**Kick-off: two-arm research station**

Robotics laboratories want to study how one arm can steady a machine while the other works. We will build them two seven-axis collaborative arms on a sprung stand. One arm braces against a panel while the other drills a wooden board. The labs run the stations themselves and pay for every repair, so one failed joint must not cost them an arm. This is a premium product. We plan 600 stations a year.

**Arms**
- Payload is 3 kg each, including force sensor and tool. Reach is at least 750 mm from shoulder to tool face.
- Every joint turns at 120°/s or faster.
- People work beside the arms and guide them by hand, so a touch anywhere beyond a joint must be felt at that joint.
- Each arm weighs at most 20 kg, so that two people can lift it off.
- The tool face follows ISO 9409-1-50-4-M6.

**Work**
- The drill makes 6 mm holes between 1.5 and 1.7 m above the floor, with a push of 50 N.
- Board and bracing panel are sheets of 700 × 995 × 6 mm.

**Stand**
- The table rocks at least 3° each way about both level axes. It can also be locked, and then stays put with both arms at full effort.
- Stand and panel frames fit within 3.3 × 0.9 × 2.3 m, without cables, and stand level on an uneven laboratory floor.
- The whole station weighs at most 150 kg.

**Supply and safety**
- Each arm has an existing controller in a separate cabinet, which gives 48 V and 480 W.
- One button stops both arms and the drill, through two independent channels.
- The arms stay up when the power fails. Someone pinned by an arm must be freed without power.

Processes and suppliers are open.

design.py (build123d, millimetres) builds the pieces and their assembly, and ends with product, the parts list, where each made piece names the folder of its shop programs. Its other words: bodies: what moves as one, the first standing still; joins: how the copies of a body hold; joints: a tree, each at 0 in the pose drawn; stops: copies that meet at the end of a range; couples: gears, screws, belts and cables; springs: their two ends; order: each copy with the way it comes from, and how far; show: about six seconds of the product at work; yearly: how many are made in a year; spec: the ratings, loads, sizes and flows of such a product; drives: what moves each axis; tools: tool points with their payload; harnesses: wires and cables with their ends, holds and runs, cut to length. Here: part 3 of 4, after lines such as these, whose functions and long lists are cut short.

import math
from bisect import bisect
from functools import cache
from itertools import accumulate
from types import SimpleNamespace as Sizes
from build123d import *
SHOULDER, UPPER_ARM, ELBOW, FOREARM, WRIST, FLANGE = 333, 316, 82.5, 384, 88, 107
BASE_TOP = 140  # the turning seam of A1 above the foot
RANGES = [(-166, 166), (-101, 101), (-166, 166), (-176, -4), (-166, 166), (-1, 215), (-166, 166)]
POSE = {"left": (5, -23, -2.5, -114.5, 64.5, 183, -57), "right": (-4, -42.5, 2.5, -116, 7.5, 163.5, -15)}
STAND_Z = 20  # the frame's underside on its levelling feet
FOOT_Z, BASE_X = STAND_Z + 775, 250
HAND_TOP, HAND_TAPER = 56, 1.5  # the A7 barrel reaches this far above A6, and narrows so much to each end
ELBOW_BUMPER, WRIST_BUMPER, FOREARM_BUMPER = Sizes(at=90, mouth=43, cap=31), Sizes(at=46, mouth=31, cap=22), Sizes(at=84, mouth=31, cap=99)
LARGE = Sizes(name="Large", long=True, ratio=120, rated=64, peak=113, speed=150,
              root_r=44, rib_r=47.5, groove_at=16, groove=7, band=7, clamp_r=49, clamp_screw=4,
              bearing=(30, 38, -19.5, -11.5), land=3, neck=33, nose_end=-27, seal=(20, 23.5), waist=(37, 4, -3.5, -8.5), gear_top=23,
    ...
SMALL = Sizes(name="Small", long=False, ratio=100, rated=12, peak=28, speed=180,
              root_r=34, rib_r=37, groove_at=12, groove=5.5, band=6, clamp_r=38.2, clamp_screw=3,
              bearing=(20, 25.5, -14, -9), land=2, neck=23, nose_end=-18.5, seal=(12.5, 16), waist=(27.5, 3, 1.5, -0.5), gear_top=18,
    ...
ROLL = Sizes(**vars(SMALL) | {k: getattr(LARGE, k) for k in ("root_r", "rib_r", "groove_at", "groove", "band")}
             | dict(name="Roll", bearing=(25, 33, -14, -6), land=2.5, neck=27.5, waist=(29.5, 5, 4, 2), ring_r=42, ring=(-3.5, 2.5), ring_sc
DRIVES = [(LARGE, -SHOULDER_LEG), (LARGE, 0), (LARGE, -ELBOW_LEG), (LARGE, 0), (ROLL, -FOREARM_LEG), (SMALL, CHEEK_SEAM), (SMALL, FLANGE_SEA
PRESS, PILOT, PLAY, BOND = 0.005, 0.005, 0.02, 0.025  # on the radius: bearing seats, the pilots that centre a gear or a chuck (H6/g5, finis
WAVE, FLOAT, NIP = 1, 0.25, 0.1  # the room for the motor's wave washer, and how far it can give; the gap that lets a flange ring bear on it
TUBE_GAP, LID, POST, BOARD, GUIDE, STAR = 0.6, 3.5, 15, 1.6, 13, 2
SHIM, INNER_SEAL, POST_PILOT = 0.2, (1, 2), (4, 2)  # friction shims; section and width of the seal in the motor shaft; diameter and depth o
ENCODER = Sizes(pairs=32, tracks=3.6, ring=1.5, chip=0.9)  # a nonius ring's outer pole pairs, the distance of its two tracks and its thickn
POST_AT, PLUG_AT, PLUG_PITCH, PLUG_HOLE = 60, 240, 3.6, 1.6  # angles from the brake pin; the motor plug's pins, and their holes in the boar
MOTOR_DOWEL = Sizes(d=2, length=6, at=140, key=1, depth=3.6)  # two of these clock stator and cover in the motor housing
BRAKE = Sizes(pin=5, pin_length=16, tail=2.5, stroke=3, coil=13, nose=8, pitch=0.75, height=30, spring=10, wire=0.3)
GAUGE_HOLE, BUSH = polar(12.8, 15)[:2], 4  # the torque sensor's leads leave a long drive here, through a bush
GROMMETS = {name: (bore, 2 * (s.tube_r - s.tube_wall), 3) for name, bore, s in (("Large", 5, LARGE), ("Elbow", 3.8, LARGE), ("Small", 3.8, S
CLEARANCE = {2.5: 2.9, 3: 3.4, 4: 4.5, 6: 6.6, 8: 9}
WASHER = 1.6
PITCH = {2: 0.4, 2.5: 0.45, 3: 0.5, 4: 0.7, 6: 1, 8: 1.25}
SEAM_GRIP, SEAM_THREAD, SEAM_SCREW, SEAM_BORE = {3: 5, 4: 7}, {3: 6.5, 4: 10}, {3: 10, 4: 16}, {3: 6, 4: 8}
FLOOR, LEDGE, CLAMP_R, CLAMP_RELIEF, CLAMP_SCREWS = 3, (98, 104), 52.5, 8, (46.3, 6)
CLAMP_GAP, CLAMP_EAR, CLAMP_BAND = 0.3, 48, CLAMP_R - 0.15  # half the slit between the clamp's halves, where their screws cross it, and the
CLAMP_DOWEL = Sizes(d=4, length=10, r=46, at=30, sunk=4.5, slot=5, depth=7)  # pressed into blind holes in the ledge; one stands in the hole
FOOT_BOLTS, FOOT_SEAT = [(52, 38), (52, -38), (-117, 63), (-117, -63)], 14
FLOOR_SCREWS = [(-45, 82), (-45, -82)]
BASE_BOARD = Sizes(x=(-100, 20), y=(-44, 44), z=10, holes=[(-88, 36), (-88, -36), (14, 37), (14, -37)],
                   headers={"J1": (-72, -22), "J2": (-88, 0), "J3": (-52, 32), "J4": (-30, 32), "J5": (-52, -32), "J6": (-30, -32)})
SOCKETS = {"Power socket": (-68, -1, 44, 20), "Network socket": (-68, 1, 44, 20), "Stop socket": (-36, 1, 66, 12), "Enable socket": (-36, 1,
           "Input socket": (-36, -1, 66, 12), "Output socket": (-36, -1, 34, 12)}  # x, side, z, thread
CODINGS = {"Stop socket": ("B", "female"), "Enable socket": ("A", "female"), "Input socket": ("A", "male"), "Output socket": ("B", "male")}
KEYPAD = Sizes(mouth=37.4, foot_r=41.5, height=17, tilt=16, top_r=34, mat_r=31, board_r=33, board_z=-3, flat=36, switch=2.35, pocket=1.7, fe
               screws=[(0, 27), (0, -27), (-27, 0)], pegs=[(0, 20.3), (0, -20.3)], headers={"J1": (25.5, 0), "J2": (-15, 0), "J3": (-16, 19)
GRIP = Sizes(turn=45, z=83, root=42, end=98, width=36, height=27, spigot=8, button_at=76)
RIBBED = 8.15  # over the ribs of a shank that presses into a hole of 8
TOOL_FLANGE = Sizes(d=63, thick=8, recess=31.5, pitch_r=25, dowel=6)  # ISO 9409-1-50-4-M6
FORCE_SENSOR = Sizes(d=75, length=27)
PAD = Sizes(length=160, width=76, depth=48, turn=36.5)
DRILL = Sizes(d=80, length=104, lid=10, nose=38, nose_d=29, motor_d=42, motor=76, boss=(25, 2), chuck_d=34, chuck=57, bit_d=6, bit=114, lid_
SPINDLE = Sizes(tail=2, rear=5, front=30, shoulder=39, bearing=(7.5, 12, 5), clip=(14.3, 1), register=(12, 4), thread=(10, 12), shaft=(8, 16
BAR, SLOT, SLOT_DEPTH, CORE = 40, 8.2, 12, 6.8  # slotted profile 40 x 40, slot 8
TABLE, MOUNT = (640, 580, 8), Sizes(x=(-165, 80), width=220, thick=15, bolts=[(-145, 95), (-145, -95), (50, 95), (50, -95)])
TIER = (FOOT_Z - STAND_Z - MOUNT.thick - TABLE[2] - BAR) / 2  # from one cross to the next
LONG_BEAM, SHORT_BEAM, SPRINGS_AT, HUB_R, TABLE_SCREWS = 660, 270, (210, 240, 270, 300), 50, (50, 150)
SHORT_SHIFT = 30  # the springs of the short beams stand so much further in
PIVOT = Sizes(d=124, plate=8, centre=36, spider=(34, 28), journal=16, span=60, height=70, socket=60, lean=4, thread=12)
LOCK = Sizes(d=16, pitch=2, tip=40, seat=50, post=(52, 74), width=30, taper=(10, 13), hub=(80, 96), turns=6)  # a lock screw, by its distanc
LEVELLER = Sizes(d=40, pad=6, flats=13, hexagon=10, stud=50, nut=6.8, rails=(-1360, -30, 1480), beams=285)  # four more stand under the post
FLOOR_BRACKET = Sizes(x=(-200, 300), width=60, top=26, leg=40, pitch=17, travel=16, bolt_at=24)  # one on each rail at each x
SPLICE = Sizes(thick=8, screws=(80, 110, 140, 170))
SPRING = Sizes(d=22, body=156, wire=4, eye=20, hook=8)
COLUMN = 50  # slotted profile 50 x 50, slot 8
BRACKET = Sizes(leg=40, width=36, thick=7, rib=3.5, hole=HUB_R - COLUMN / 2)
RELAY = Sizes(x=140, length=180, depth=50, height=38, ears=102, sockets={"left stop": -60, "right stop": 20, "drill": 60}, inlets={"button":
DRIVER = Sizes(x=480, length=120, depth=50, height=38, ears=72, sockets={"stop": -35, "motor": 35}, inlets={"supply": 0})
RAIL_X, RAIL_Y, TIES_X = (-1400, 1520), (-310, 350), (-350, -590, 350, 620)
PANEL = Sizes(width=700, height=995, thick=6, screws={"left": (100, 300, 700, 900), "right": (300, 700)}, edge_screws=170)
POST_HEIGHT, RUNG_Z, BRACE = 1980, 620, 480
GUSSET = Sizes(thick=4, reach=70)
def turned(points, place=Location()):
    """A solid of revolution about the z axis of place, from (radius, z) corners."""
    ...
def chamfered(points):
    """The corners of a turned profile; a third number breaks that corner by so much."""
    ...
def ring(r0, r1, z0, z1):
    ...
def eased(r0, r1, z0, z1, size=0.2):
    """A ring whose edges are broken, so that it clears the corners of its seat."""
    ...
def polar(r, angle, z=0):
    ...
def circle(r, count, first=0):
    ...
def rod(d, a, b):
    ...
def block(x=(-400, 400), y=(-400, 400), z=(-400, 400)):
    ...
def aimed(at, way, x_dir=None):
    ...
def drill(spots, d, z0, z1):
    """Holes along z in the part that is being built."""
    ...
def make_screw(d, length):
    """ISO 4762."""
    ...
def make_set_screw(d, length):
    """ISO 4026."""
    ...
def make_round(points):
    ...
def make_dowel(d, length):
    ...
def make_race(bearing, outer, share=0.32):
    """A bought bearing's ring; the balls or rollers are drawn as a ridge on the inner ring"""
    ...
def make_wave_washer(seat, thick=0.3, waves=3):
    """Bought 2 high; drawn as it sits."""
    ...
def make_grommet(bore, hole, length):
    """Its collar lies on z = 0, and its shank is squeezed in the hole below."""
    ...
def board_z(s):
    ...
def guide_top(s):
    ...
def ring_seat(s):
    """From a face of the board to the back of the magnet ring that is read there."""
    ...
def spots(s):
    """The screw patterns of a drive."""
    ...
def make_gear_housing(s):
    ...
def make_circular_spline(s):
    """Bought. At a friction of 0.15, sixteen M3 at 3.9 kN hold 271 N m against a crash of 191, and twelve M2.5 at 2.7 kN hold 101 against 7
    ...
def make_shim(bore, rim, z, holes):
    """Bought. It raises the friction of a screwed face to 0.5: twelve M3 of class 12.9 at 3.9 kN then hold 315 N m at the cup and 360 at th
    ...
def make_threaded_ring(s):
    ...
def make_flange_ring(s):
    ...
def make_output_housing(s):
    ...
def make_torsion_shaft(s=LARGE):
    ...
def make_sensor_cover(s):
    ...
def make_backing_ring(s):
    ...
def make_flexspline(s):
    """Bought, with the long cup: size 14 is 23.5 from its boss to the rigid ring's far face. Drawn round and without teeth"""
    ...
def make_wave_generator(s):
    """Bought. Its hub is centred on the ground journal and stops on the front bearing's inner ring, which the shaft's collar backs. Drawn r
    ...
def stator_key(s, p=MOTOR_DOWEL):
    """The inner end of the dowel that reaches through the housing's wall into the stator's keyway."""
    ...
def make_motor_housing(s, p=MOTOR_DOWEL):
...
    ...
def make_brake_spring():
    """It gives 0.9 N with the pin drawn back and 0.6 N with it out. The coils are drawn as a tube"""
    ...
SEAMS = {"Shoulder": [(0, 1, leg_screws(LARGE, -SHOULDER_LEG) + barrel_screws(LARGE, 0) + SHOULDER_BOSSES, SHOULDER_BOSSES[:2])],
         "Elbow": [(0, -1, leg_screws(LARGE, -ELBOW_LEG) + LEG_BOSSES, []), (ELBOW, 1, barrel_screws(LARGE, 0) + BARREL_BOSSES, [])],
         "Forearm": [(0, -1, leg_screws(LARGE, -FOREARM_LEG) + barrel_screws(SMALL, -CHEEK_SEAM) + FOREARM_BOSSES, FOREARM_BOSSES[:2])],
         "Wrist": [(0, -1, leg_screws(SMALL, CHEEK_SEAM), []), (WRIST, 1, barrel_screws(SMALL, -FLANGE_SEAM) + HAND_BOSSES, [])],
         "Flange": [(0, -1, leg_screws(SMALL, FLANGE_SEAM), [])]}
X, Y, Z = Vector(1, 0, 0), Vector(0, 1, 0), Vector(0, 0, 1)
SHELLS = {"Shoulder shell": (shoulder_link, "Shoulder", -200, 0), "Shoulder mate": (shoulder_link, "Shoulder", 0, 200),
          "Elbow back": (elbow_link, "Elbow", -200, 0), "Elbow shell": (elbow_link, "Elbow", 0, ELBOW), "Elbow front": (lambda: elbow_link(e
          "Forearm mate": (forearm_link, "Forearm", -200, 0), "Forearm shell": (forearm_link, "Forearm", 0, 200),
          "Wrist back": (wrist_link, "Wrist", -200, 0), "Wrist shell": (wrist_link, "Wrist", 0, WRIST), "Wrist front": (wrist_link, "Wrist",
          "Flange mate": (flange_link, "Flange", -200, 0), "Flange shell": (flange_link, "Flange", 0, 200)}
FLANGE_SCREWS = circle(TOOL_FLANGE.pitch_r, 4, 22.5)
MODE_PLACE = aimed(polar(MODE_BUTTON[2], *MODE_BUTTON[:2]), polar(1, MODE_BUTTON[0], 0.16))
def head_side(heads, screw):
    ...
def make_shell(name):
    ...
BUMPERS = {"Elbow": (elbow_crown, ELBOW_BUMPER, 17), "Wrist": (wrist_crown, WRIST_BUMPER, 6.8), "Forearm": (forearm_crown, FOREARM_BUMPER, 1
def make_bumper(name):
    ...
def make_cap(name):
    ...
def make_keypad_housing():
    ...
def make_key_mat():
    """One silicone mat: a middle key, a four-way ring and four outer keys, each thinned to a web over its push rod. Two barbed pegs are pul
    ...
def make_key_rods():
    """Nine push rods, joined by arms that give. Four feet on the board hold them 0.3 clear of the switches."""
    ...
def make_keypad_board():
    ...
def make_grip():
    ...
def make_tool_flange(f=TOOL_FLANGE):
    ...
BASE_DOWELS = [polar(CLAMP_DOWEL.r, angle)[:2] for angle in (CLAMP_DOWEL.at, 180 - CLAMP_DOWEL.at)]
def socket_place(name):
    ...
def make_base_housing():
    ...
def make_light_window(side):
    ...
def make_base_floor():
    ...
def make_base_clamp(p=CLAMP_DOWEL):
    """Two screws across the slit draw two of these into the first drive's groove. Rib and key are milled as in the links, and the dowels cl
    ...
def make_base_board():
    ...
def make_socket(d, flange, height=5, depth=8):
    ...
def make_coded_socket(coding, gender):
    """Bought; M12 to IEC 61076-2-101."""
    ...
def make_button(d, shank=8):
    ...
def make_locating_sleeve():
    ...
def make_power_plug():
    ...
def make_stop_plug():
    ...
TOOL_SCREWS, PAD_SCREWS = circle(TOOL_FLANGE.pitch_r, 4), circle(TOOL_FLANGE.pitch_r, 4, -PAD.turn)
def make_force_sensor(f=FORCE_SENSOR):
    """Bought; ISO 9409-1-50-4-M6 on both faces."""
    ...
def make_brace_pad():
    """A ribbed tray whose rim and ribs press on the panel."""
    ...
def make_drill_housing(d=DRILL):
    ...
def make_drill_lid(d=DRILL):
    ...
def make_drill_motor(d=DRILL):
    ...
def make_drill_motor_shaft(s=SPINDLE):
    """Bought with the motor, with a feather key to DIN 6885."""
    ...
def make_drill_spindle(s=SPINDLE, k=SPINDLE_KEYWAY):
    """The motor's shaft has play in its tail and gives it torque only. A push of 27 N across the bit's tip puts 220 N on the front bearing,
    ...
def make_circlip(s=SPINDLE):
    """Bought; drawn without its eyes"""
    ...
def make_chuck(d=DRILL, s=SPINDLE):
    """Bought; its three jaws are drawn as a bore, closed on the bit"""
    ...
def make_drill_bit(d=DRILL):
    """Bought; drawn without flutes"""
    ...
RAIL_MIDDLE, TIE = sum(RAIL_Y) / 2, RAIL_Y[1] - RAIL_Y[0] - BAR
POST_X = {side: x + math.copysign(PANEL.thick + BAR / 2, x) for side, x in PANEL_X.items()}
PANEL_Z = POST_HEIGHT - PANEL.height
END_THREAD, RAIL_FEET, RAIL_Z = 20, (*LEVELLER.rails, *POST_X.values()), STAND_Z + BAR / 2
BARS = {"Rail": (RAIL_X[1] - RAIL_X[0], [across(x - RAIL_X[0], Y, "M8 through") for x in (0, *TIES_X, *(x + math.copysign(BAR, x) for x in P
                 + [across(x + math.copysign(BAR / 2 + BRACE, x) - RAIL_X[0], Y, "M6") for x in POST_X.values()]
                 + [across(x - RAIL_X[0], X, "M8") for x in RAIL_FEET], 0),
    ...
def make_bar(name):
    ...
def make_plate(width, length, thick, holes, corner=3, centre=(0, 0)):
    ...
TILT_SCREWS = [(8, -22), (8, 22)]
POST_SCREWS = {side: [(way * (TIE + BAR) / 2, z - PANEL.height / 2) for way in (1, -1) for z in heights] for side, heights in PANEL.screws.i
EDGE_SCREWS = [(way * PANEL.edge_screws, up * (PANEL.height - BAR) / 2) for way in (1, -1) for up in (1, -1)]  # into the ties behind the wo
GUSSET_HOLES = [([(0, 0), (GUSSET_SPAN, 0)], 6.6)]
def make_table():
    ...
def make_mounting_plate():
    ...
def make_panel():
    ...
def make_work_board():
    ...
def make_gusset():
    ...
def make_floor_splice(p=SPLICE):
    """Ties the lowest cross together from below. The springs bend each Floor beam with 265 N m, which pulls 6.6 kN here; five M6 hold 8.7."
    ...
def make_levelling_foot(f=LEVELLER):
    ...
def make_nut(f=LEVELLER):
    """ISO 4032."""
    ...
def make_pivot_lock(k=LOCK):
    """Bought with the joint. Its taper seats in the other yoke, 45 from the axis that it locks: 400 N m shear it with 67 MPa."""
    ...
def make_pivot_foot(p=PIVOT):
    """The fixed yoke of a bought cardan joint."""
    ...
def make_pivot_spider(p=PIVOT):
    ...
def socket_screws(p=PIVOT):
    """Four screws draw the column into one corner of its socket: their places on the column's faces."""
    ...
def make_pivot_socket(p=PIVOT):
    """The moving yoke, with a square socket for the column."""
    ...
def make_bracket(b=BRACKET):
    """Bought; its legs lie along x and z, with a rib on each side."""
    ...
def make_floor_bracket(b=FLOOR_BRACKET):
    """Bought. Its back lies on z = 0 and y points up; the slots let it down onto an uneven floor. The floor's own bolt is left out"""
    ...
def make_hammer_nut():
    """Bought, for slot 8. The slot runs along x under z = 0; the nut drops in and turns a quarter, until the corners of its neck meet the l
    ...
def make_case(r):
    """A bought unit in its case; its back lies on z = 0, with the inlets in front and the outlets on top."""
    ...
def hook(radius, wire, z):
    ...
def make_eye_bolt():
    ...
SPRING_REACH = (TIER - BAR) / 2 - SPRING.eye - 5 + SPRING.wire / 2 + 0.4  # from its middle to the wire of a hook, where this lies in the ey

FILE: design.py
def make_tension_spring(s=SPRING):
    """Bought; it pulls with 260 N, and the coils are drawn as a solid cylinder"""
    loop = SPRING_REACH - s.hook
    with BuildPart() as part:
        add(turned(chamfered([(0, -loop + s.hook), (s.wire / 2 - 0.2, -loop + s.hook), (s.wire / 2 - 0.2, -s.body / 2), (s.d / 2, -s.body / 2, 1.5), (s.d / 2, s.body / 2, 1.5),
                              (s.wire / 2 - 0.2, s.body / 2), (s.wire / 2 - 0.2, loop - s.hook), (0, loop - s.hook)]), Rot(0, 0, 40)))
        add([hook(s.hook, s.wire, loop).rotate(Axis.X, turn) for turn in (0, 180)])
    return part.part


def make_end_cap():
    with BuildPart() as part:
        add(make_plate(BAR, BAR, 5, []))
        add(rod(CORE + 0.2, 0 * Z, -10 * Z))
        add([block((x - 3, x + 3), (x - 3, x + 3), (-6, 0)) for x in (15, -15)])
        drill([(0, 0)], 16, 3, 5)
    return part.part


def make_tilt_sensor():
    with BuildPart() as part:
        add(make_plate(40, 54, 3, [([(x - 8, y) for x, y in TILT_SCREWS], 4.5)]))
        add(make_plate(40, 34, 28, []))
    return part.part


# ================================================================ the list of pieces
PIECES, MAKERS = {}, {}
CAST, BAR_STOCK, STRONG, STEEL, WHITE, DARK = "aluminium A356", "aluminium 6061-T6", "aluminium 7075-T6", "alloy steel 42CrMo4", "#f1f1ee", "#33353a"


def thread(d, a, b, male=False, pitch=None):
    return {"male": male, "d": d, "pitch": pitch or PITCH[d], "from": list(a), "to": list(b)}


def made(name, material, finish, maker, *sizes, **more):
    PIECES[name], MAKERS[name] = {"folder": name.lower().replace(" ", "_"), "material": material, "finish": finish, **more}, (maker, sizes)


def bought(name, what, maker, *sizes, **more):
    PIECES[name], MAKERS[name] = {"bought": what, **more}, (maker, sizes)


for s in (LARGE, SMALL, ROLL):
    nose = (2 * s.bearing[0] - 2, (0, 0, s.nose_end), (0, 0, s.bearing[2] - 1.3))
    made(f"{s.name} gear housing", BAR_STOCK, "aluminium", make_gear_housing, s, threads=[thread(*nose, True, 1)])
    made(f"{s.name} output housing", BAR_STOCK, "aluminium", make_output_housing, s)
    made(f"{s.name} threaded ring", BAR_STOCK, "aluminium", make_threaded_ring, s, threads=[thread(*nose, False, 1)])
    made(f"{s.name} flange ring", BAR_STOCK, "aluminium", make_flange_ring, s)
    r0, r1, z0, z1 = s.bearing
    for outer, (race, grams) in enumerate(zip(("inner", "outer"), {"Large": (47, 53), "Small": (14, 16), "Roll": (37, 43)}[s.name])):
        bought(f"{s.name} main bearing {race}", f"crossed roller bearing {2 * r0:g} x {2 * r1:g} x {z1 - z0:g}", make_race, s.bearing, outer, 0.5, finish="steel", grams=grams)
    if s is ROLL:
        break
    for kind, maker in {"motor housing": make_motor_housing, "motor cover": make_motor_cover, "star sleeve": make_star_sleeve, "motor carrier": make_motor_carrier,
                        "output carrier": make_output_carrier, "sensor tube": make_sensor_tube}.items():
        made(f"{s.name} {kind}", BAR_STOCK, "aluminium", maker, s)
    made(f"{s.name} tube flange", STRONG if s.long else BAR_STOCK, "aluminium", make_tube_flange, s)
    for kind, maker in {"backing ring": make_backing_ring, "motor shaft": make_motor_shaft, "brake star": make_brake_star}.items():
        made(f"{s.name} {kind}", STEEL, "steel", maker, s)
    made(f"{s.name} guide", "acetal (POM)", "black plastic", make_guide, s)
    made(f"{s.name} joint board", "FR4", "green plastic", make_joint_board, s)
    # At 70% through the gear the motors give 88 and 17 N m without end, and reach the joints' speeds at 3000 rpm. The gears set the ratings: size 20 bears 64 N m on average,
    # 113 at starts and stops and 191 in a crash
    size, torque, grams = (20, "1.05 N m, 3.2 N m peak", (80, 45, 85, 340, 60)) if s.long else (14, "0.25 N m, 0.8 N m peak", (38, 20, 32, 125, 20))
    gear, motor = f"strain wave gear set, high-torque series, size {size}, {s.ratio}:1, long cup, built-in version with a bolted ring of {2 * s.spline_r}", f"frameless brushless motor {2 * s.stator[1]:g} mm, 48 V, 3000 rpm, {torque}"
    bought(f"{s.name} circular spline", gear, make_circular_spline, s, finish="blackened steel", grams=grams[0])
    bought(f"{s.name} flexspline", gear, make_flexspline, s, finish="steel", grams=grams[1])
    bought(f"{s.name} wave generator", gear, make_wave_generator, s, finish="steel", grams=grams[2])
    bought(f"{s.name} stator", motor, make_stator, s, finish="copper", grams=grams[3])
    bought(f"{s.name} rotor", motor, make_round, eased(*s.rotor), finish="blackened steel", grams=grams[4])
    bought(f"{s.name} cup shim", f"diamond-coated friction shim {SHIM}, for a cup of size {size}", make_shim, s.tube_r + TUBE_GAP + 1.1, s.cup_screws[0] + 2.7, s.floor - SHIM, [(spots(s).cup, 3.2)], finish="steel", grams=0.5)
    # The friction ring holds 96 N m at a large joint and 20 at a small one. If the pin drops in at speed it slips, at 171 and 43 N m at most with the gear's own friction.
    bought(f"{s.name} friction ring", "torque-limiting tolerance ring {:g} x {}, slips at {} to {} N m".format(2 * s.sleeve_r, s.clutch, *s.slip), make_round,
           ring(s.sleeve_r - BOND - 0.015, s.sleeve_r + 0.515, s.rotor[3], s.rotor[3] + s.clutch), finish="steel", grams=1)
    lip, (section, width), mouth = s.tube_r - 0.01, INNER_SEAL, s.spline[1] - s.wave - 1
    rim = s.tube_r + section + 0.08  # 0.16 larger than its bore, as ISO 6194 has it
    bought(f"{s.name} inner seal", f"sprung PTFE rotary lip seal {2 * s.tube_r} x {2 * (s.tube_r + section)} x {width}", make_round,
           [(r, mouth + z) for r, z in ((lip + 0.4, 0), (rim, 0), (rim, width), (lip + 0.3, width), (lip, 0.7), (lip, 0.5))], finish="black plastic", material="PTFE", grams=0.2)
    bought(f"{s.name} tolerance ring", f"tolerance ring {2 * s.cam_r:g} x {s.wave}", make_round, ring(s.cam_r, s.cam_r + 0.515, s.spline[1] - s.wave, s.spline[1]), finish="steel", grams=1)
    bought(f"{s.name} seal", f"shaft seal NBR {2 * s.seal[0]:g} x {2 * s.seal[1]:g} x 4", make_round,
           [(r, s.nose_end + z) for r, z in ((s.seal[0] + 1, 0), (s.seal[1] + 0.15, 0), (s.seal[1] + 0.15, 4), (s.seal[1] - 1, 4), (s.seal[1] - 1.5, 1.2), (s.seal[0] + 0.8, 3.5), (s.seal[0] - 0.3, 3))],
           finish="black rubber", material="rubber NBR", grams=2)
    bought(f"{s.name} magnet ring", f"encoder magnet ring {2 * s.magnet[0]:g} x {2 * s.magnet[1]:g} x {ENCODER.ring}, bonded NdFeB, nonius tracks of {ENCODER.pairs} and {ENCODER.pairs - 1} pole pairs, pole width {s.pole}",
           make_round, ring(*s.magnet, 0, ENCODER.ring), finish="blackened steel", grams=3)
    bought(f"{s.name} strain gauges", f"foil strain gauge full bridge 350 ohm for a {'shaft' if s.long else 'spoked disc'}, with lead", make_gauges, s, finish="#c98a2b plastic", grams=1)
    bought(f"{s.name} wave washer", f"wave washer 0.3 for a bearing seat of {2 * s.rear[1]:g}, free height 2, 30 N at {WAVE}", make_wave_washer, s.rear[1], finish="steel", material="spring steel", grams=0.4 if s.long else 0.3)

for name, sizes in GROMMETS.items():
    bought(f"{name} grommet", "split cable grommet, bore {:g}, for a hole {:g} x {:g}".format(*sizes), make_grommet, *sizes, finish="black rubber", material="rubber NBR", grams=0.7)
bought("Lead bush", "silicone sleeving 3.2 x 4.2, cut to 12.5", make_round, ring(1.6, BUSH / 2 + 0.1, 0, 12.5), finish="black rubber", material="silicone", grams=0.05)

BALL_BEARINGS = {12.5: "6805", 10: "6804", 7.5: "6802"}
for r0, r1, z0, z1 in (LARGE.front, LARGE.rear, SMALL.front):
    for outer, race in enumerate(("inner", "outer")):
        bought(f"Bearing {BALL_BEARINGS[r0]} {race}", f"BEARING {BALL_BEARINGS[r0]}", make_race, (r0, r1, 0, z1 - z0), outer)
made("Elbow joint board", "FR4", "green plastic", make_joint_board, LARGE)
made("Torsion shaft", STEEL, "steel", make_torsion_shaft)
made("Sealing sleeve", BAR_STOCK, "aluminium", make_sealing_sleeve)
made("Sensor cover", STRONG, "aluminium", make_sensor_cover, SMALL)
made("Roll sensor cover", STRONG, "aluminium", make_sensor_cover, ROLL)
bought("End shim", f"diamond-coated friction shim {SHIM}, 12 holes on {2 * LARGE.end_screws[0]:g}", make_shim, LARGE.tube_r + 2, LARGE.seal[0] - 1.3, LARGE.end + 5,
       [(spots(LARGE).end, CLEARANCE[3]), ([GAUGE_HOLE], BUSH + 0.4)], finish="steel", grams=1)
bought("Motor dowel", f"ISO2338 {MOTOR_DOWEL.d}x{MOTOR_DOWEL.length}", make_dowel, MOTOR_DOWEL.d, MOTOR_DOWEL.length)
bought("Set screw", "ISO4026 M2x5", make_set_screw, 2, 5)
bought("Motor socket", f"bottom-entry board socket, 3 contacts for 1 mm pins at {PLUG_PITCH}, 10 A", make_motor_socket, finish="black plastic", grams=0.3)
made("Brake pin", "free-cutting steel 11SMnPb30", "steel", make_brake_pin)
made("Brake spring", "spring steel", "steel", make_brake_spring)
made("Board post", "brass C360", "brass", make_board_post)
SOLENOID = "linear actuator: tubular pull solenoid 13 x 30, 48 V 2 W, nose M8 x 0.75"
bought("Brake solenoid", SOLENOID, make_solenoid, finish="zinc steel", grams=18, threads=[thread(BRAKE.nose, (0, 0, 0), (0, 0, LID), True, BRAKE.pitch)])
bought("Brake plunger", SOLENOID, make_plunger, finish="steel", grams=1, threads=[thread(BRAKE.tail, (0, 0, BRAKE.pin_length - 4), (0, 0, BRAKE.pin_length), True)])

for name in SHELLS:
    made(name, CAST, WHITE + " paint", make_shell, name)
for name in BUMPERS:
    made(f"{name} bumper", "TPU", DARK + " plastic", make_bumper, name)
    made(f"{name} cap", "PC-ABS", WHITE + " plastic", make_cap, name)
made("Locating sleeve", "free-cutting steel 11SMnPb30", "steel", make_locating_sleeve)
made("Base housing", CAST, WHITE + " paint", make_base_housing)
made("Base clamp", CAST, "aluminium", make_base_clamp)
bought("Base dowel", f"hardened dowel pin {CLAMP_DOWEL.d} m6 x {CLAMP_DOWEL.length}, ISO 8734", make_dowel, CLAMP_DOWEL.d + 2 * PRESS, CLAMP_DOWEL.length, finish="steel", grams=1)
made("Base floor", "aluminium 5052-H32", "aluminium", make_base_floor)
made("Base board", "FR4", "green plastic", make_base_board)
made("Left light window", "PC", "#3f8cff plastic", make_light_window, 1)
made("Right light window", "PC", "#3f8cff plastic", make_light_window, -1)
made("Keypad housing", "PC-ABS", WHITE + " plastic", make_keypad_housing)
made("Key mat", "silicone", DARK + " plastic", make_key_mat)
made("Key rods", "acetal (POM)", "white plastic", make_key_rods)
made("Keypad board", "FR4", "green plastic", make_keypad_board)
made("Grip", "PC-ABS", WHITE + " plastic", make_grip)
made("Tool flange", BAR_STOCK, "aluminium", make_tool_flange)
for name, (*_, d) in SOCKETS.items():
    if name in CODINGS:
        what, shape = "M12 panel socket, 4 pins, {}-coded, {}".format(*CODINGS[name]), (make_coded_socket, *CODINGS[name])
    else:
        what, shape = "screened push-pull panel socket, 14 pins, 48 V, 5 A a pin" if name == "Power socket" else "round RJ45 panel socket", (make_socket, d, d + 5)
    bought(name, f"{what}, thread M{d} x 1", *shape, finish="blackened steel", grams=d, threads=[thread(d, (0, 0, 0), (0, 0, -8), True, 1)])
bought("Tool socket", "M8 panel socket, 4 pins, press-in", make_socket, RIBBED, 15, 3, 6, finish="black plastic", grams=4)
bought("Grip button", "push button 13 mm, 24 V 50 mA, press-in", make_button, 13, RIBBED, finish="black plastic", grams=2)
bought("Enabling button", "three-position enabling switch 13 mm, off-on-off, two separate contacts, 24 V 50 mA, press-in", make_button, 13, RIBBED, finish="black plastic", grams=3)
bought("Mode button", "push button 19 mm, 24 V 50 mA, M8 x 0.75", make_button, 19, finish="black plastic", grams=3, threads=[thread(8, (0, 0, 0), (0, 0, -6), True, 0.75)])
bought("Board standoff", "STANDOFF M3x10", make_round, ring(1.5, 2.1, 0, BASE_BOARD.z))
bought("Floor screw", "ISO10642 M4x10", make_round, [(0, -10), (2, -10), (2, -2.48), (4.48, 0), (0, 0)])
bought("Keypad screw", "TAPPING 2.9x9.5", make_round, [(0, -9.5), (0.3, -9.5), (1.45, -7.2), (1.45, 0), (2.8, 0), (2.8, 2.2, 0.8), (0, 2.2)])
bought("Washer M6", "ISO7089 M6", make_round, ring(3.2, 6, 0, WASHER))
bought("Stop plug", "M12 cable plug, 4 pins, B-coded, male", make_stop_plug, finish="black plastic", grams=20)
bought("Power plug", "screened push-pull cable plug, 14 pins, 48 V, 5 A a pin", make_power_plug, finish="chrome", grams=60)

bought("Force sensor", "six-axis force and torque sensor 75 x 27, 24 V, with lead", make_force_sensor, finish="#2b4fa8 paint", grams=300,
       threads=[thread(6, (x, y, FORCE_SENSOR.length), (x, y, FORCE_SENSOR.length - 8)) for x, y in TOOL_SCREWS])
made("Brace pad", "ABS", "#9acd32 plastic", make_brace_pad)
made("Drill housing", BAR_STOCK, "black paint", make_drill_housing)
made("Drill lid", BAR_STOCK, "black paint", make_drill_lid)
DRILL_MOTOR = "planetary gear motor 42 mm, 48 V 80 W, 1200 rpm"  # 57 W at the shaft: 1.7 A at 0.45 N m, and 5.6 A at 1.5
bought("Drill motor", DRILL_MOTOR, make_drill_motor, finish="steel", grams=430, threads=[thread(3, (x, y, 0), (x, y, -7)) for x, y in circle(DRILL.motor_r, 4)])
bought("Drill motor shaft", DRILL_MOTOR, make_drill_motor_shaft, finish="steel", grams=23)
CHUCK_THREAD = (SPINDLE.register[1], SPINDLE.register[1] + SPINDLE.thread[1])
made("Drill spindle", STEEL, "steel", make_drill_spindle, threads=[thread(SPINDLE.thread[0], (0, 0, SPINDLE.shoulder + CHUCK_THREAD[1]), (0, 0, SPINDLE.shoulder + CHUCK_THREAD[0] + 2), True, 1)])
bought("Circlip", "circlip for a shaft of 15, DIN 471", make_circlip, finish="blackened steel", material="spring steel", grams=0.7, flexible=True)
bought("Chuck", "keyless drill chuck, clamps 0.5 to 8 mm, M10 x 1 with a register", make_chuck, finish="blackened steel", grams=220,
       threads=[thread(SPINDLE.thread[0], (0, 0, CHUCK_THREAD[0]), (0, 0, CHUCK_THREAD[1] + 2), False, 1)])
bought("Drill bit", "long twist drill 6 mm", make_drill_bit, finish="blackened steel", grams=25)

for name in BARS:
    made(name, "aluminium 6063-T6", "aluminium", make_bar, name)
for name, maker in {"Table": make_table, "Mounting plate": make_mounting_plate, "Gusset": make_gusset, "Floor splice": make_floor_splice}.items():
    made(name, BAR_STOCK, "aluminium", maker)
made("Work board", "MDF", "MDF", make_work_board)
made("Brace panel", "acrylic", "clear", make_panel)
CARDAN = "flanged cardan joint for profile 50 x 50, 400 N m, with a taper lock screw on each axis"
bought("Pivot foot", CARDAN, make_pivot_foot, finish="blackened steel", grams=1350,
       threads=[thread(6, (x, y, 0), (x, y, PIVOT.thread if y > 1 else PIVOT.plate)) for x, y in circle(HUB_R, 4)] + [thread(LOCK.d, *((0, r, PIVOT.centre) for r in LOCK.post[::-1]), False, LOCK.pitch)])
bought("Pivot spider", CARDAN, make_pivot_spider, finish="steel", grams=330)
bought("Pivot socket", CARDAN, make_pivot_socket, finish="aluminium", grams=620, threads=[thread(LOCK.d, *((-r, 0, PIVOT.centre) for r in LOCK.post[::-1]), False, LOCK.pitch)])
bought("Pivot lock", CARDAN, make_pivot_lock, finish="blackened steel", grams=130, threads=[thread(LOCK.d, (0, 0, LOCK.hub[0]), (0, 0, LOCK.post[0]), True, LOCK.pitch)])
bought("Levelling foot", "levelling foot 40, stud M8 x 40, 5 kN", make_levelling_foot, finish="zinc steel", grams=65, threads=[thread(8, (0, 0, LEVELLER.hexagon), (0, 0, LEVELLER.stud), True)])
bought("Nut M8", "ISO4032 M8", make_nut)

bought("Angle bracket", "die-cast angle bracket 40 x 40 for slot 8", make_bracket, finish="aluminium", material="aluminium A380", grams=55)
bought("Floor bracket", "die-cast floor bracket 60 wide for slot 8, with two slots for M6 and a hole for an M8 floor bolt", make_floor_bracket, finish="aluminium", material="aluminium A380", grams=106)
bought("Hammer nut", "hammer nut M6 for slot 8", make_hammer_nut, finish="zinc steel", grams=4, threads=[thread(6, (0, 0, -1.3), (0, 0, -10))])
bought("Safety relay", "emergency stop relay in a case, 24 V, two channels, six force-guided contacts of 6 A, manual reset, coded M12 sockets", make_case, RELAY, finish="#e3c21a plastic", grams=380)
bought("Drill driver", "DC speed controller in a case, 48 V 10 A, soft start, current limit set to 5.6 A, stall trip, slow fuse 4 A, two-channel safe torque off, M12 power sockets", make_case, DRIVER,
       finish="dark grey paint", grams=300)
bought("Eye bolt", "collared eye bolt M6 x 18", make_eye_bolt, finish="zinc steel", grams=16, threads=[thread(6, (0, 0, 0), (0, 0, -18), True)])
bought("Tension spring", "tension spring 4 x 22, 38 coils, 11.8 N/mm, free length 245, with hooks", make_tension_spring, finish="blackened steel", material="spring steel", grams=230)
bought("End cap", "end cap for slotted profile 40 x 40", make_end_cap, finish="#2a5db8 plastic", material="PA6", grams=9)
bought("Tilt sensor", "inertial measuring unit, 5 V, with USB lead", make_tilt_sensor, finish="dark grey paint", grams=55)


# ================================================================ putting it together
# The screws in the drives are of class 12.9. All metal threads get a removable locking compound, which also seals the cup's screws against grease.
PLACES, BODIES, JOINS, STEPS = {}, {"frame": []}, [], [[]]
JOINTS, COUPLES, MOTORS, STOPS, SPRINGS, TOOLS = [], [], [], [], [], []
FLIP = Rot(180, 0, 0)


def point(place, at=(0, 0, 0)):
    return [round(v, 3) for v in (place * Pos(*at)).position]


def heading(place, way=Z):
    return [round(v, 6) for v in (place * Pos(*way)).position - place.position]


def copy(piece, body, place):
    PLACES.setdefault(piece, []).append(place)
    name = f"{piece}-{len(PLACES[piece])}"
    BODIES.setdefault(body, []).append(name)
    return name


def step(names, way=None, travel=60, **more):
    STEPS[-1].append({"put": list(names), **({"from": list(way), "travel": travel} if way and STEPS[-1] else {}), **more})
    return names


def put(piece, body, place, way=Z, travel=60, join=None, to=()):
    """One copy at one step; way is in the copy's own frame."""
    name, = step([copy(piece, body, place)], heading(place, way), travel)
    JOINS.extend([name, other, join] for other in ([to] if isinstance(to, str) else to))
    return name


def screws(d, length, body, places, travel=0):
    piece = f"Screw M{d:g}x{length}"
    bought(piece, f"ISO4762 M{d:g}x{length}", make_screw, d, length)
    return step([copy(piece, body, place) for place in places], heading(places[0]), travel or length + 4)


def screws_on_washers(length, body, places):
    """M6, on plastics and wood."""
    step([copy("Washer M6", body, place) for place in places], heading(places[0]), 10)
    screws(6, length, body, [place * Pos(0, 0, WASHER) for place in places])


def pattern(place, at, z, turn=Location()):
    return [place * Pos(x, y, z) * turn for x, y in at]


def begin():
    """What follows is built aside, until the next end()."""
    STEPS.append([])


def end(group, way=None, travel=120):
    steps = STEPS.pop()
    STEPS[-1].append({"group": group, "steps": steps})
    if way:
        step(["@" + group], way, travel)


def bearing(piece, inner_body, outer_body, place, way, travel=60):
    return step([copy(piece + " inner", inner_body, place), copy(piece + " outer", outer_body, place)], heading(place, way), travel)


def build_drive(joint, s, fixed, moving, stator_at, output_at, turn):
    """One cartridge, built aside: gear, output, motor, electronics, sensor tube, encoder, and the guide last."""
    n, rotor, pin_body, at = "Large" if s.long else "Small", joint + " rotor", joint + " brake", spots(s)
    up, down, board_at = heading(stator_at), heading(stator_at, -Z), stator_at * Pos(0, 0, board_z(s))
    begin()
    gear = put(f"{s.name} gear housing", fixed, stator_at)
    put(f"{n} circular spline", fixed, stator_at)
    screws(*s.spline_screws[2:], fixed, pattern(stator_at, at.spline, s.spline[1]), 40)
    put(f"{n} seal", fixed, stator_at, -Z, join="press", to=gear)
    put(f"{s.name} flange ring", moving, output_at, -Z)
    inner, outer = bearing(f"{s.name} main bearing", fixed, moving, stator_at, -Z)
    put(f"{s.name} threaded ring", fixed, stator_at, -Z)
    if not s.long:
        housing = put(f"{s.name} output housing", moving, output_at, -Z)
    begin()
    sensor = put({"Large": "Torsion shaft", "Small": "Sensor cover", "Roll": "Roll sensor cover"}[s.name], moving, output_at)
    gauges = put(f"{n} strain gauges", moving, output_at, polar(1, 15) if s.long else -Z, join="glue", to=sensor)
    if s.long:
        put("Sealing sleeve", moving, output_at, join="glue", to=sensor)
    put(f"{n} cup shim", moving, output_at)
    end(joint + " sensor", down)
    cup = put(f"{n} flexspline", moving, output_at)
    put(f"{n} backing ring", moving, output_at)
    screws(3, 10, moving, pattern(output_at, at.cup, s.floor + 5))
    if s.long:
        put("End shim", moving, output_at, -Z)
        housing = put(f"{s.name} output housing", moving, output_at, -Z, 70)
    screws(2.5, s.ring_screw, moving, pattern(output_at, at.ring, s.ring_end if s.long else s.end, FLIP))

    begin()
    case = put(f"{n} motor housing", fixed, stator_at)
    front = bearing("Bearing " + BALL_BEARINGS[s.front[0]], rotor, fixed, stator_at * Pos(0, 0, s.front[2]), Z)
    for place in (stator_key(s), Pos(*at.dowel[0], s.lid - MOTOR_DOWEL.length / 2)):
        put("Motor dowel", fixed, stator_at * place, Z, 20, "press", case)
    stator = put(f"{n} stator", fixed, stator_at, join="glue", to=case)
    begin()
    shaft = put(f"{n} motor shaft", rotor, stator_at)
    magnets = put(f"{n} rotor", rotor, stator_at, join="glue", to=shaft)
    put(f"{n} inner seal", rotor, stator_at, -Z, 20, "press", shaft)
    clutch = put(f"{n} friction ring", rotor, stator_at, join="press", to=shaft)
    sleeve = put(f"{n} star sleeve", rotor, stator_at, join="press", to=clutch)
    put(f"{n} brake star", rotor, stator_at, join="glue", to=sleeve)
    end(joint + " shaft", up)
    rear = bearing("Bearing " + BALL_BEARINGS[s.rear[0]], rotor, fixed, stator_at * Pos(0, 0, s.rear[2]), Z)
    grip = put(f"{n} tolerance ring", rotor, stator_at, -Z, 20)
    cam = put(f"{n} wave generator", rotor, stator_at, -Z, 20, "press", grip)  # pressed up to the bearing's inner ring, with the shaft's far end on the anvil
    end(joint + " motor", up)
    screws(2.5, 8, fixed, pattern(stator_at, at.motor, s.gear_top + 3))
    put(f"{n} wave washer", fixed, stator_at * Pos(0, 0, s.rear[3]))
    cover = put(f"{n} motor cover", fixed, stator_at)
    screws(2.5, 8, fixed, pattern(stator_at, at.lid, s.lid + LID))
    JOINS.extend([a, b, "press"] for a, b in ((inner, gear), (shaft, grip), (front[0], shaft), (rear[0], shaft), (front[1], case)))

    carrier = put(f"{n} motor carrier", rotor, stator_at, join="glue", to=shaft)
    put(f"{n} magnet ring", rotor, board_at * Pos(0, 0, -ring_seat(s)), join="glue", to=carrier)
    begin()
    brake_at = stator_at * Pos(s.pin_r, 0, s.lid)
    solenoid, plunger = step([copy("Brake solenoid", fixed, brake_at), copy("Brake plunger", pin_body, brake_at)])
    spring = put("Brake spring", fixed, brake_at * Pos(0, 0, BRAKE.pin_length), -Z)
    pin = put("Brake pin", pin_body, brake_at, -Z)
    end(joint + " brake", up, 40)
    JOINS.extend([post, cover, "press"] for post in step([copy("Board post", fixed, place) for place in pattern(stator_at, at.posts, s.lid + LID)], up, 30))
    kind = "Elbow" if joint.endswith("A4") else n  # A4's board has the wrist's fuse, and the wires are thinner from there on
    begin()
    board = put(f"{kind} joint board", fixed, board_at)
    socket = put("Motor socket", fixed, board_at * Rot(0, 0, PLUG_AT) * Pos(s.plug_r, 0, BOARD), Z, 10, "solder", board)
    end(joint + " electronics", up, 40)
    JOINS.append([socket, stator, "press"])

    begin()
    flange = put(f"{n} tube flange", moving, output_at)
    tube = put(f"{n} sensor tube", moving, output_at, join="glue", to=flange)
    end(joint + " tube", down, 170)
    if s.long:
        put("Lead bush", moving, output_at * Pos(*GAUGE_HOLE, s.end - 1.5), -Z, 20, "press", housing)
    screws(*s.end_screws[2:], moving, pattern(output_at, at.end, s.end - 1.5, FLIP))
    begin()
    carrier = put(f"{n} output carrier", moving, stator_at)
    put(f"{n} magnet ring", moving, board_at * Pos(0, 0, BOARD + ring_seat(s) - ENCODER.ring), -Z, 10, "glue", carrier)
    end(joint + " encoder", up, 30)
    for place in carrier_screws(s):
        put("Set screw", moving, stator_at * place * Pos(0, 0, 5), Z, 12)
    guide = put(f"{n} guide", fixed, stator_at)
    screws(2.5, 16, fixed, pattern(stator_at, at.posts, guide_top(s)))
    grommet = ("Flange" if joint.endswith("A7") else kind) + " grommet"
    grommets = [put(grommet, fixed, stator_at * Pos(0, 0, guide_top(s)), Z, 15, "press", guide), put(grommet, moving, output_at * Pos(0, 0, s.end - 5) * FLIP, Z, 15, "press", flange)]
    end(joint)

    JOINTS.append({"name": joint, "type": "hinge", "on": fixed, "moves": moving, "at": point(stator_at), "axis": down, "range": turn})
    JOINTS.append({"name": rotor, "type": "hinge", "on": fixed, "moves": rotor, "at": point(stator_at, (0, 0, s.front[2])), "axis": down})
    JOINTS.append({"name": pin_body, "type": "slide", "on": fixed, "moves": pin_body, "at": point(brake_at), "axis": down, "range": [0, BRAKE.stroke]})
    COUPLES.append({"follows": rotor, "drive": joint, "ratio": -s.ratio, "between": [cam, cup], "unit": True})
    MOTORS.append({"joint": joint, "by": [stator, magnets], "rated": s.rated, "peak": s.peak, "speed": s.speed, "brake": True})
    MOTORS.append({"joint": pin_body, "by": [solenoid, plunger], "rated": 1.3, "peak": 3, "speed": 150})
    STOPS.extend([{"joint": pin_body, "at": 0, "between": [pin, solenoid]}, {"joint": pin_body, "at": BRAKE.stroke, "between": [plunger, solenoid]}])
    SPRINGS.append({"copy": spring, "from": [fixed, point(brake_at, (0, 0, BRAKE.pin_length + BRAKE.spring))], "to": [pin_body, point(brake_at, (0, 0, BRAKE.pin_length))]})
    return Sizes(name=joint, s=s, at=stator_at, out=output_at, board=board, gauges=gauges, solenoid=solenoid, guide=guide, grommets=grommets, gear=gear, housing=housing)


def close_seam(link, number, body, place):
    x, heads, seam_screws, _ = SEAMS[link][number]
    kinds = [(screw[2], head_side(heads, screw)) for screw in seam_screws]
    for d, side in sorted(set(kinds)):
        places = [place * aimed((x + side * SEAM_GRIP[d], y, z), side * X) for (y, z, *_), kind in zip(seam_screws, kinds) if kind == (d, side)]
        screws(d, SEAM_SCREW[d], body, places, 48 if link == "Shoulder" else 55)


def close_link(link, body, place, shell):
    """The locating sleeves, the mating shell and its screws. The seam closes metal to metal, with the drives wedged, keyed and shut in."""
    _, heads, _, sleeves = SEAMS[link][0]
    if sleeves:
        step([copy("Locating sleeve", body, place * aimed((0, y, z), X)) for y, z, *_ in sleeves], heading(place, heads * X), 20)
    lift = -40 * (link == "Shoulder")  # once off the grooves, it rises clear of the link before
    mate, = step([copy(link + " mate", body, place)], path=[heading(place, 22 * heads * X), heading(place, (70 * heads, 0, lift))])
    close_seam(link, 0, body, place)
    return [shell, mate]


def cover(name, body, place, shells):
    bumper = put(name + " bumper", body, place, Z, 30, "snap", shells)
    put(name + " cap", body, place, Z, 30, "snap", bumper)


def build_base(side, place, drive):
    body, arm = "table", Sizes()
    arm.base = put("Base housing", body, place)
    for name, way in (("Left", Y), ("Right", -Y)):
        put(name + " light window", body, place, way, 30, "glue", arm.base)
    dowels = step([copy("Base dowel", body, at) for at in pattern(place, BASE_DOWELS, LEDGE[1] - CLAMP_DOWEL.sunk)], heading(place), 50)
    JOINS.extend([dowel, arm.base, "press"] for dowel in dowels)
    arm.sockets = {name: put(name, body, place * socket_place(name), Z, 30) for name in SOCKETS}
    begin()
    step([f"@{side} A1"])
    for turn in (0, 180):
        put("Base clamp", body, place * Rot(0, 0, turn), X, join="clamp", to=drive.gear)
    for turn in (0, 180):
        screws(3, SEAM_SCREW[3], body, [place * Rot(0, 0, turn) * aimed((SEAM_GRIP[3], CLAMP_EAR, BASE_TOP - LARGE.groove_at), X)], 30)
    end(side + " first drive", heading(place))
    screws(4, 12, body, pattern(place, circle(*CLAMP_SCREWS), LEDGE[0], FLIP))
    begin()
    floor = put("Base floor", body, place)
    JOINS.extend([post, floor, "press"] for post in step([copy("Board standoff", body, at) for at in pattern(place, BASE_BOARD.holes, 0)], heading(place, -Z), 20))
    arm.board = put("Base board", body, place * Pos(0, 0, BASE_BOARD.z))
    screws(3, 6, body, pattern(place, BASE_BOARD.holes, BASE_BOARD.z + BOARD))
    end(side + " floor", heading(place, -Z), 50)
    step([copy("Floor screw", body, at) for at in pattern(place, FLOOR_SCREWS, 0, FLIP)], heading(place, -Z), 20)
    return arm


# From each link's frame to the next axis: the shift, and the twist about x
CHAIN = [((0, 0, SHOULDER), 0), ((0, 0, 0), -90), ((0, -UPPER_ARM, 0), 90), ((ELBOW, 0, 0), 90), ((-ELBOW, FOREARM, 0), -90), ((0, 0, 0), 90), ((WRIST, 0, 0), 90)]


def build_arm(side, foot):
    bodies, links, drives = ["table"] + [f"{side} link {k}" for k in range(1, 8)], [foot], []
    for k, ((shift, twist), angle, (s, seam), (low, high)) in enumerate(zip(CHAIN, POSE[side], DRIVES, RANGES)):
        axis = links[-1] * Pos(shift) * Rot(twist, 0, 0)
        links.append(axis * Rot(0, 0, angle))
        drives.append(build_drive(f"{side} A{k + 1}", s, bodies[k], bodies[k + 1], axis * Pos(0, 0, seam) * Rot(0, 0, 180 * (k in (2, 6))) * FLIP,
                                  links[-1] * Pos(0, 0, seam) * Rot(0, 0, GRIP.turn * (k == 6)) * FLIP, [low - angle, high - angle]))
    at = [foot, links[1] * Rot(0, 0, 180), links[2] * Rot(90, 0, 0) * Rot(0, 180, 0), links[3], links[4] * Pos(-ELBOW, 0, 0) * Rot(90, 0, 0), links[5], links[6], links[7] * Rot(0, 0, GRIP.turn)]

    begin()
    arm = build_base(side, foot, drives[0])
    arm.side, arm.at, arm.drives, arm.shells, arm.bodies = side, at, drives, {}, bodies
    arm.opened = {k: f"@{side} elbow" if k == 3 else f"@{side} A{k + 1}" for k in range(1, 7)}  # the step after which both drives lie in a link that is still open
    for k in (1, 2):
        shell = put("Shoulder shell", bodies[k], at[k], -X, 80)
        step([f"@{side} A{k + 1}"], heading(at[k], X), 80)
        arm.shells[k] = close_link("Shoulder", bodies[k], at[k], shell)
    begin()
    step([f"@{side} A4"])
    fronts = {k: put("Elbow front", bodies[k], at[k], X) for k in (3, 4)}
    for k in (3, 4):
        arm.shells[k] = [put("Elbow shell", bodies[k], at[k], -X, 80), fronts[k]]
        close_seam("Elbow", 1, bodies[k], at[k])
    end(side + " elbow", heading(at[3], X), 80)
    step([f"@{side} A5"], heading(at[4], -X), 80)
    for k in (3, 4):
        arm.shells[k].append(put("Elbow back", bodies[k], at[k], -X, 70))
        close_seam("Elbow", 0, bodies[k], at[k])
        cover("Elbow", bodies[k], at[k] * aimed((ELBOW, ELBOW_BUMPER.at, 0), Y, X), arm.shells[k][:2])
    shell = put("Forearm shell", bodies[5], at[5], X, 80)
    step([f"@{side} A6"], heading(at[5], -X), 80)
    arm.shells[5] = close_link("Forearm", bodies[5], at[5], shell)
    cover("Forearm", bodies[5], at[5] * aimed(FOREARM_BUMPER.at * Y, Y, X), arm.shells[5])

    shell = put("Wrist shell", bodies[6], at[6], X, 60)
    step([f"@{side} A7"], heading(at[6], X), 60)
    back = put("Wrist back", bodies[6], at[6], -X, 50)
    close_seam("Wrist", 0, bodies[6], at[6])
    begin()
    arm.keypad_at = at[6] * aimed((WRIST, HAND_TOP, 0), Y, X)
    housing = put("Keypad housing", bodies[6], arm.keypad_at)
    put("Key mat", bodies[6], arm.keypad_at, join="snap", to=housing)
    put("Key rods", bodies[6], arm.keypad_at, -Z)
    arm.keypad = put("Keypad board", bodies[6], arm.keypad_at * Pos(0, 0, KEYPAD.board_z), -Z)
    step([copy("Keypad screw", bodies[6], place) for place in pattern(arm.keypad_at, KEYPAD.screws, KEYPAD.board_z, FLIP)], heading(arm.keypad_at, -Z), 15)
    end(side + " keypad", heading(at[6], X), 60)
    arm.shells[6] = [shell, put("Wrist front", bodies[6], at[6], X, 50), back]
    close_seam("Wrist", 1, bodies[6], at[6])
    cover("Wrist", bodies[6], at[6] * Pos(0, 0, WRIST_BUMPER.at), [shell, back])

    arm.shells[7] = close_link("Flange", bodies[7], at[7], put("Flange shell", bodies[7], at[7], X, 60))
    grip = put("Grip", bodies[7], at[7], X, 30, "glue", arm.shells[7][0])
    flank = GRIP.width / 2 - 1.2
    arm.button_at = [at[7] * MODE_PLACE] + [at[7] * aimed((GRIP.button_at, way * flank, GRIP.z), way * Y, X) for way in (1, -1)]
    arm.buttons = [put(piece, bodies[7], place, Z, 20, "press", host) for piece, place, host in zip(("Mode button", "Grip button", "Enabling button"), arm.button_at, ((), grip, grip))]
    arm.tool_socket = put("Tool socket", bodies[7], at[7] * aimed((GRIP.end, 0, GRIP.z), X), Z, 20, "press", grip)
    arm.face = at[7] * Pos(0, 0, FLANGE)
    flange = put("Tool flange", bodies[7], arm.face, Z, 20)
    screws(4, 10, bodies[7], pattern(arm.face, FLANGE_SCREWS, -4.5))
    end(side + " arm", -Y, 500)
    screws(8, 25, "table", pattern(foot, FOOT_BOLTS, FOOT_SEAT), 130)
    TOOLS.append({"on": flange, "at": point(arm.face), "payload_kg": 3})  # force sensor and tool count toward it
    arm.sensor_at = arm.face * Rot(0, 0, 90)
    arm.sensor = put("Force sensor", bodies[7], arm.sensor_at, Z, 20)
    screws(6, 16, bodies[7], pattern(arm.face, circle(TOOL_FLANGE.pitch_r, 4, 45), 9))
    arm.plugs = {name: put(name + " plug", "table", foot * socket_place(name + " socket"), Z, 20, "press", arm.sockets[name + " socket"]) for name in ("Power", "Stop")}
    return arm


def build_pad(body, place):
    put("Brace pad", body, place * Rot(0, 0, PAD.turn), Z, 20)
    screws_on_washers(12, body, pattern(place, TOOL_SCREWS, 3))


def build_drill(body, place, d=DRILL, s=SPINDLE):
    lid_at = place * Pos(0, 0, d.length - d.lid)
    motor_at = lid_at * Pos(0, 0, -2)
    housing = put("Drill housing", body, place, Z, 20)
    screws(6, 12, body, pattern(place, TOOL_SCREWS, 6))
    begin()
    lid = put("Drill lid", body, lid_at)
    front = bearing("Bearing 6802", "drill", body, lid_at * Pos(0, 0, s.front), Z)
    spindle = put("Drill spindle", "drill", lid_at)
    put("Small wave washer", body, lid_at * Pos(0, 0, s.rear + s.bearing[2]), -Z)
    rear = bearing("Bearing 6802", "drill", body, lid_at * Pos(0, 0, s.rear), -Z)
    put("Circlip", "drill", lid_at * Pos(0, 0, s.rear), -Z, 20, "snap", spindle)
    JOINS.extend([a, b, "press"] for a, b in ((front[1], lid), (front[0], spindle), (rear[0], spindle)))
    motor = step([copy("Drill motor", body, motor_at), copy("Drill motor shaft", "drill", motor_at)], heading(place, -Z))
    screws(3, 12, body, pattern(lid_at, circle(d.motor_r, 4), 5))
    end("drill motor", heading(place), 90)
    screws(3, 10, body, pattern(lid_at, circle(d.lid_r, 4, 45), 4))
    put("Drill grommet", body, place * aimed((0, d.d / 2, d.lead_z), Y), Z, 15, "press", housing)
    chuck = put("Chuck", "drill", lid_at * Pos(0, 0, s.shoulder), Z, 30)
    put("Drill bit", "drill", lid_at * Pos(0, 0, s.shoulder + d.chuck), Z, 40, "clamp", chuck)
    JOINTS.append({"name": "drill", "type": "hinge", "on": body, "moves": "drill", "at": point(motor_at), "axis": heading(place)})
    MOTORS.append({"joint": "drill", "by": motor, "rated": 0.45, "peak": 1.5, "speed": 7200})


def lying(at, turn=0):
    """A level bar that starts at a point and runs toward an angle; its +x side faces down."""
    return Pos(*at) * Rot(0, 0, turn) * Rot(0, 90, 0)


def hammer_nut(body, place):
    """place lies on the profile's face, with x along the slot."""
    step([copy("Hammer nut", body, place)], heading(place), 14, turn={"at": point(place), "axis": heading(place), "angle": 90})


def slot_screws(body, places):
    for place in places:
        screws(6, 18, body, [place * Pos(0, 0, BRACKET.thick)], 19)


def build_bracket(body, corner, along, up, legs=2):
    """An angle bracket in the corner of two profiles. With one leg, the leg that lies along is left for a screw right through."""
    place = aimed(corner, up, along)
    slots = [place * aimed(BRACKET.hole * Z, X, Z), place * Pos(BRACKET.hole, 0, 0)][:legs]
    for slot in slots:
        hammer_nut(body, slot)
    put("Angle bracket", body, place, (X + Z).normalized(), 20)
    slot_screws(body, slots)


def build_pivot(body, carried, place):
    """The cardan joint takes the arms' turning moment, and lets the tier above rock both ways. As drawn its lock screws are seated: they bear 400 N m,
    against 185 in an emergency stop, but 465 with both arms stretched upward at full effort, which is too much for them. With them backed out the springs carry it, and 226 N m lean a tier
    by about 3.3 degrees. A tool that is braced on its panel keeps the table from rocking that way, so the whole range is free only with both tools drawn back."""
    spider, centre = carried + " spider", place * Pos(0, 0, PIVOT.centre)
    foot, cross, socket = copy("Pivot foot", body, place), copy("Pivot spider", spider, place), copy("Pivot socket", carried, place)
    locks = []
    for name, on, moves, axis, pair, post, out, seat_in in ((carried + " roll", body, spider, X, [foot, cross], body, Y, socket), (carried + " pitch", spider, carried, Y, [cross, socket], carried, -X, foot)):
        lock, free = name + " lock", 360 * LOCK.turns
        locks.append(copy("Pivot lock", lock, centre * aimed(0 * Z, out, -axis)))
        JOINTS.append({"name": name, "type": "hinge", "on": on, "moves": moves, "at": point(centre), "axis": list(axis), "range": [-PIVOT.lean, PIVOT.lean],
                       "after": {lock: free, "left A4": 40, "right A4": 40}, "holds_by": [locks[-1], seat_in]})
        JOINTS.append({"name": lock, "type": "screw", "on": post, "moves": lock, "at": point(centre, LOCK.post[0] * out), "axis": list(out), "pitch": LOCK.pitch, "range": [0, free]})
        STOPS.extend({"joint": name, "at": angle, "between": pair} for angle in (-PIVOT.lean, PIVOT.lean))
        STOPS.append({"joint": lock, "at": 0, "between": [locks[-1], seat_in]})
    step([foot, cross, socket, *locks], Z)


def build_leveller(x, y):
    """Set once the springs are in, and locked by its nut. The middle of the cross hangs clear of the floor, so the stand can't rock on it."""
    begin()
    foot = put("Levelling foot", "frame", Pos(x, y))
    put("Nut M8", "frame", Pos(x, y, STAND_Z - LEVELLER.nut))
    end(foot.lower(), -Z, 40)


def build_tie(x, z):
    put("Tie", "frame", aimed((x, RAIL_Y[0] + BAR / 2, z), Y, X), -Y)
    for y, way in zip(RAIL_Y, (-1, 1)):
        screws(8, 55, "frame", [aimed((x, y + way * BAR / 2, z), way * Y)])


def case_place(case):
    return aimed((case.x, RAIL_Y[0] - BAR / 2, RAIL_Z), -Y, X)


def build_stand():
    begin()
    step([copy("Rail", "frame", lying((RAIL_X[0], y, RAIL_Z))) for y in RAIL_Y])
    for x in (*TIES_X, *(x + math.copysign(BAR, x) for x in POST_X.values())):
        build_tie(x, RAIL_Z)
        out = math.copysign(1, x)
        for y, way in zip(RAIL_Y, (1, -1)):
            build_bracket("frame", (x + out * BAR / 2, y + way * BAR / 2, RAIL_Z), out * X, way * Y)
    for x in RAIL_FEET:
        for y in RAIL_Y:
            build_leveller(x, y)
    end("floor frame", Z)
    tiers = ["frame", "middle", "table"]
    anchors = [(*polar(r - (SHORT_SHIFT if turn % 180 else 0), turn)[:2], turn) for turn in range(0, 360, 90) for r in SPRINGS_AT]
    for level, body in enumerate(tiers):
        z = STAND_Z + level * TIER
        begin()
        if not level:  # the springs pull the lowest cross one way only, so all four of its ends are screwed to the frame
            put("Floor tie", body, lying((0, RAIL_Y[0] + BAR / 2, RAIL_Z), 90))
            step([copy("Floor beam", body, lying(polar(BAR / 2, turn, RAIL_Z), turn)) for turn in (0, 180)], Z)
            put("Floor splice", body, Pos(0, 0, z - SPLICE.thick), -Z, 20)
            screws(6, 35, body, pattern(Location(), [spot for r in SPLICE.screws for spot in circle(r, 4)], z - SPLICE.thick, FLIP))
            for x, y in circle(LEVELLER.beams, 2):
                build_leveller(x, y)
        else:
            beams = [put("Long beam", body, lying((-LONG_BEAM / 2, 0, z + BAR / 2)))]
            beams += step([copy("Short beam", body, lying(polar(BAR / 2, turn, z + BAR / 2), turn)) for turn in (90, 270)], Z)
            put("Column", body, Pos(0, 0, z - BARS["Column"][0]), -Z, 30)
            for turn in range(0, 360, 90):
                build_bracket(body, polar(COLUMN / 2, turn, z), polar(1, turn), -Z, 1)
            sockets = [Pos(0, 0, z + BAR - TIER) * place for place in socket_screws()]
            for place in sockets:
                hammer_nut(body, place)
            step([copy("Eye bolt", body, Pos(x, y, z) * Rot(0, 0, turn) * FLIP) for x, y, turn in anchors], -Z, 25)
            for turn, beam in ((0, beams[0]), (180, beams[0]), (90, beams[1]), (270, beams[2])):
                put("End cap", body, lying(polar(SHORT_BEAM + BAR / 2 if turn % 180 else LONG_BEAM / 2, turn, z + BAR / 2), turn), Z, 20, "press", beam)
        if body == "table":
            put("Table", body, Pos(0, 0, z + BAR))
        else:
            build_pivot(body, tiers[level + 1], Pos(0, 0, z + BAR))
            step([copy("Eye bolt", body, Pos(x, y, z + BAR) * Rot(0, 0, turn)) for x, y, turn in anchors], Z, 25)
        screws(6, 55, body, pattern(Location(), circle(HUB_R, 4), z - (BRACKET if level else SPLICE).thick, FLIP))
        if body == "table":
            screws(6, 35, body, pattern(Location(), circle(TABLE_SCREWS[1], 4), z + SLOT_DEPTH, FLIP))
        end(body + " cross", Z, 60)
        if not level:
            for y, way in zip(RAIL_Y, (-1, 1)):
                screws(8, 55, body, [aimed((way * (LONG_BEAM / 2 + BAR), 0, RAIL_Z), way * X)])
                screws(8, 55, body, [aimed((0, y + way * BAR / 2, RAIL_Z), way * Y)])
        else:
            slot_screws(body, sockets)
    for x, y, turn in sorted(anchors, key=lambda anchor: (round(math.hypot(*anchor[:2])), anchor[2] % 180)):  # stretched and hooked in from the side, crosswise and in both tiers at once
        for level in (1, 2):
            middle = STAND_Z + level * TIER - (TIER - BAR) / 2
            spring, = step([copy("Tension spring", tiers[level - 1], Pos(x, y, middle) * Rot(0, 0, turn + 180))], path=[polar(12, turn), polar(120, turn + 90)])
            SPRINGS.append({"copy": spring, "from": [tiers[level - 1], [x, y, middle - SPRING_REACH]], "to": [tiers[level], [x, y, middle + SPRING_REACH]]})
    for piece, case in CASES.items():
        ears = [case_place(case) * Pos(side * case.ears, 0, 0) for side in (1, -1)]
        for place in ears:
            hammer_nut("frame", place)
        put(piece, "frame", case_place(case), Z, 20)
        slot_screws("frame", ears)
    for x in FLOOR_BRACKET.x:
        for y, way in zip(RAIL_Y, (-1, 1)):
            place = aimed((x, y + way * BAR / 2, RAIL_Z), way * Y, -way * X)
            slots = [place * Pos(side * FLOOR_BRACKET.pitch, 0, 0) for side in (1, -1)]
            for slot in slots:
                hammer_nut("frame", slot)
            put("Floor bracket", "frame", place, Z, 20)
            slot_screws("frame", slots)
    top = FOOT_Z - MOUNT.thick
    put("Tilt sensor", "table", Pos(TILT_SCREWS[0][0], 0, top))
    screws(4, 10, "table", pattern(Location(), TILT_SCREWS, top + 3))
    for foot in FEET.values():
        put("Mounting plate", "table", foot * Pos(0, 0, -MOUNT.thick))
        screws(8, 20, "table", pattern(foot, MOUNT.bolts, -MOUNT.thick - TABLE[2], FLIP))


def build_wall(side, panel):
    """Two braced posts, a rung and a panel; +x of its frame points away from the arms."""
    wall = Pos(POST_X[side], RAIL_MIDDLE, STAND_Z + BAR) * Rot(0, 0, 180 * (side == "left"))
    for way in (1, -1):
        post = wall * Pos(0, way * (TIE + BAR) / 2, 0)
        put("Post", "frame", post, Z, 30)
        for out in (X, -X):
            build_bracket("frame", post.position + BAR / 2 * out, out, Z)
        put("Brace", "frame", post * aimed((BAR / 2 + BRACE, 0, 0), (-1, 0, 1), (1, 0, 1)), X)
        slant = GUSSET.reach / math.sqrt(2)
        for (x0, z0), (x1, z1) in (((0, BRACE), (BAR / 2 + slant, BRACE - slant)), ((BAR / 2 + BRACE, -BAR / 2), (BAR / 2 + BRACE - slant, slant))):
            gusset = post * aimed((x0, way * BAR / 2, z0), way * Y, (x1 - x0, 0, z1 - z0))
            put("Gusset", "frame", gusset, Z, 20)
            screws(6, 35, "frame", pattern(gusset, GUSSET_HOLES[0][0], GUSSET.thick))
    build_tie(POST_X[side], STAND_Z + RUNG_Z)
    face = wall * aimed((-BAR / 2, 0, PANEL_Z + PANEL.height / 2), -X, -Y)
    slots = pattern(face, POST_SCREWS[side], 0, Rot(0, 0, 90))
    ties = [(RUNG_Z, 1)]  # the height of each, and whether its brackets stand above or below it
    if side == "right":
        slots += pattern(face, EDGE_SCREWS, 0)
        ties += [(PANEL_Z + 1.5 * BAR, 1), (POST_HEIGHT + BAR / 2, -1)]
    for z, up in ties:
        if z != RUNG_Z:
            put("Tie", "frame", aimed((POST_X[side], RAIL_Y[0] + BAR / 2, STAND_Z + z), Y, X), X)
        for y, way in zip(RAIL_Y, (1, -1)):
            build_bracket("frame", (POST_X[side], y + way * BAR / 2, STAND_Z + z + up * BAR / 2), way * Y, up * Z)
    for slot in slots:
        hammer_nut("frame", slot)
    put(panel, "frame", face, Y, 60)
    screws_on_washers(18, "frame", [slot * Pos(0, 0, PANEL.thick) for slot in slots])


CASES = {"Safety relay": RELAY, "Drill driver": DRIVER}
FEET = {"left": Pos(-BASE_X, 0, FOOT_Z) * Rot(0, 0, 180), "right": Pos(BASE_X, 0, FOOT_Z)}
build_stand()
ARMS = {side: build_arm(side, foot) for side, foot in FEET.items()}
build_pad("left link 7", ARMS["left"].sensor_at * Pos(0, 0, FORCE_SENSOR.length))
build_drill("right link 7", ARMS["right"].sensor_at * Pos(0, 0, FORCE_SENSOR.length))
build_wall("left", "Brace panel")
build_wall("right", "Work board")
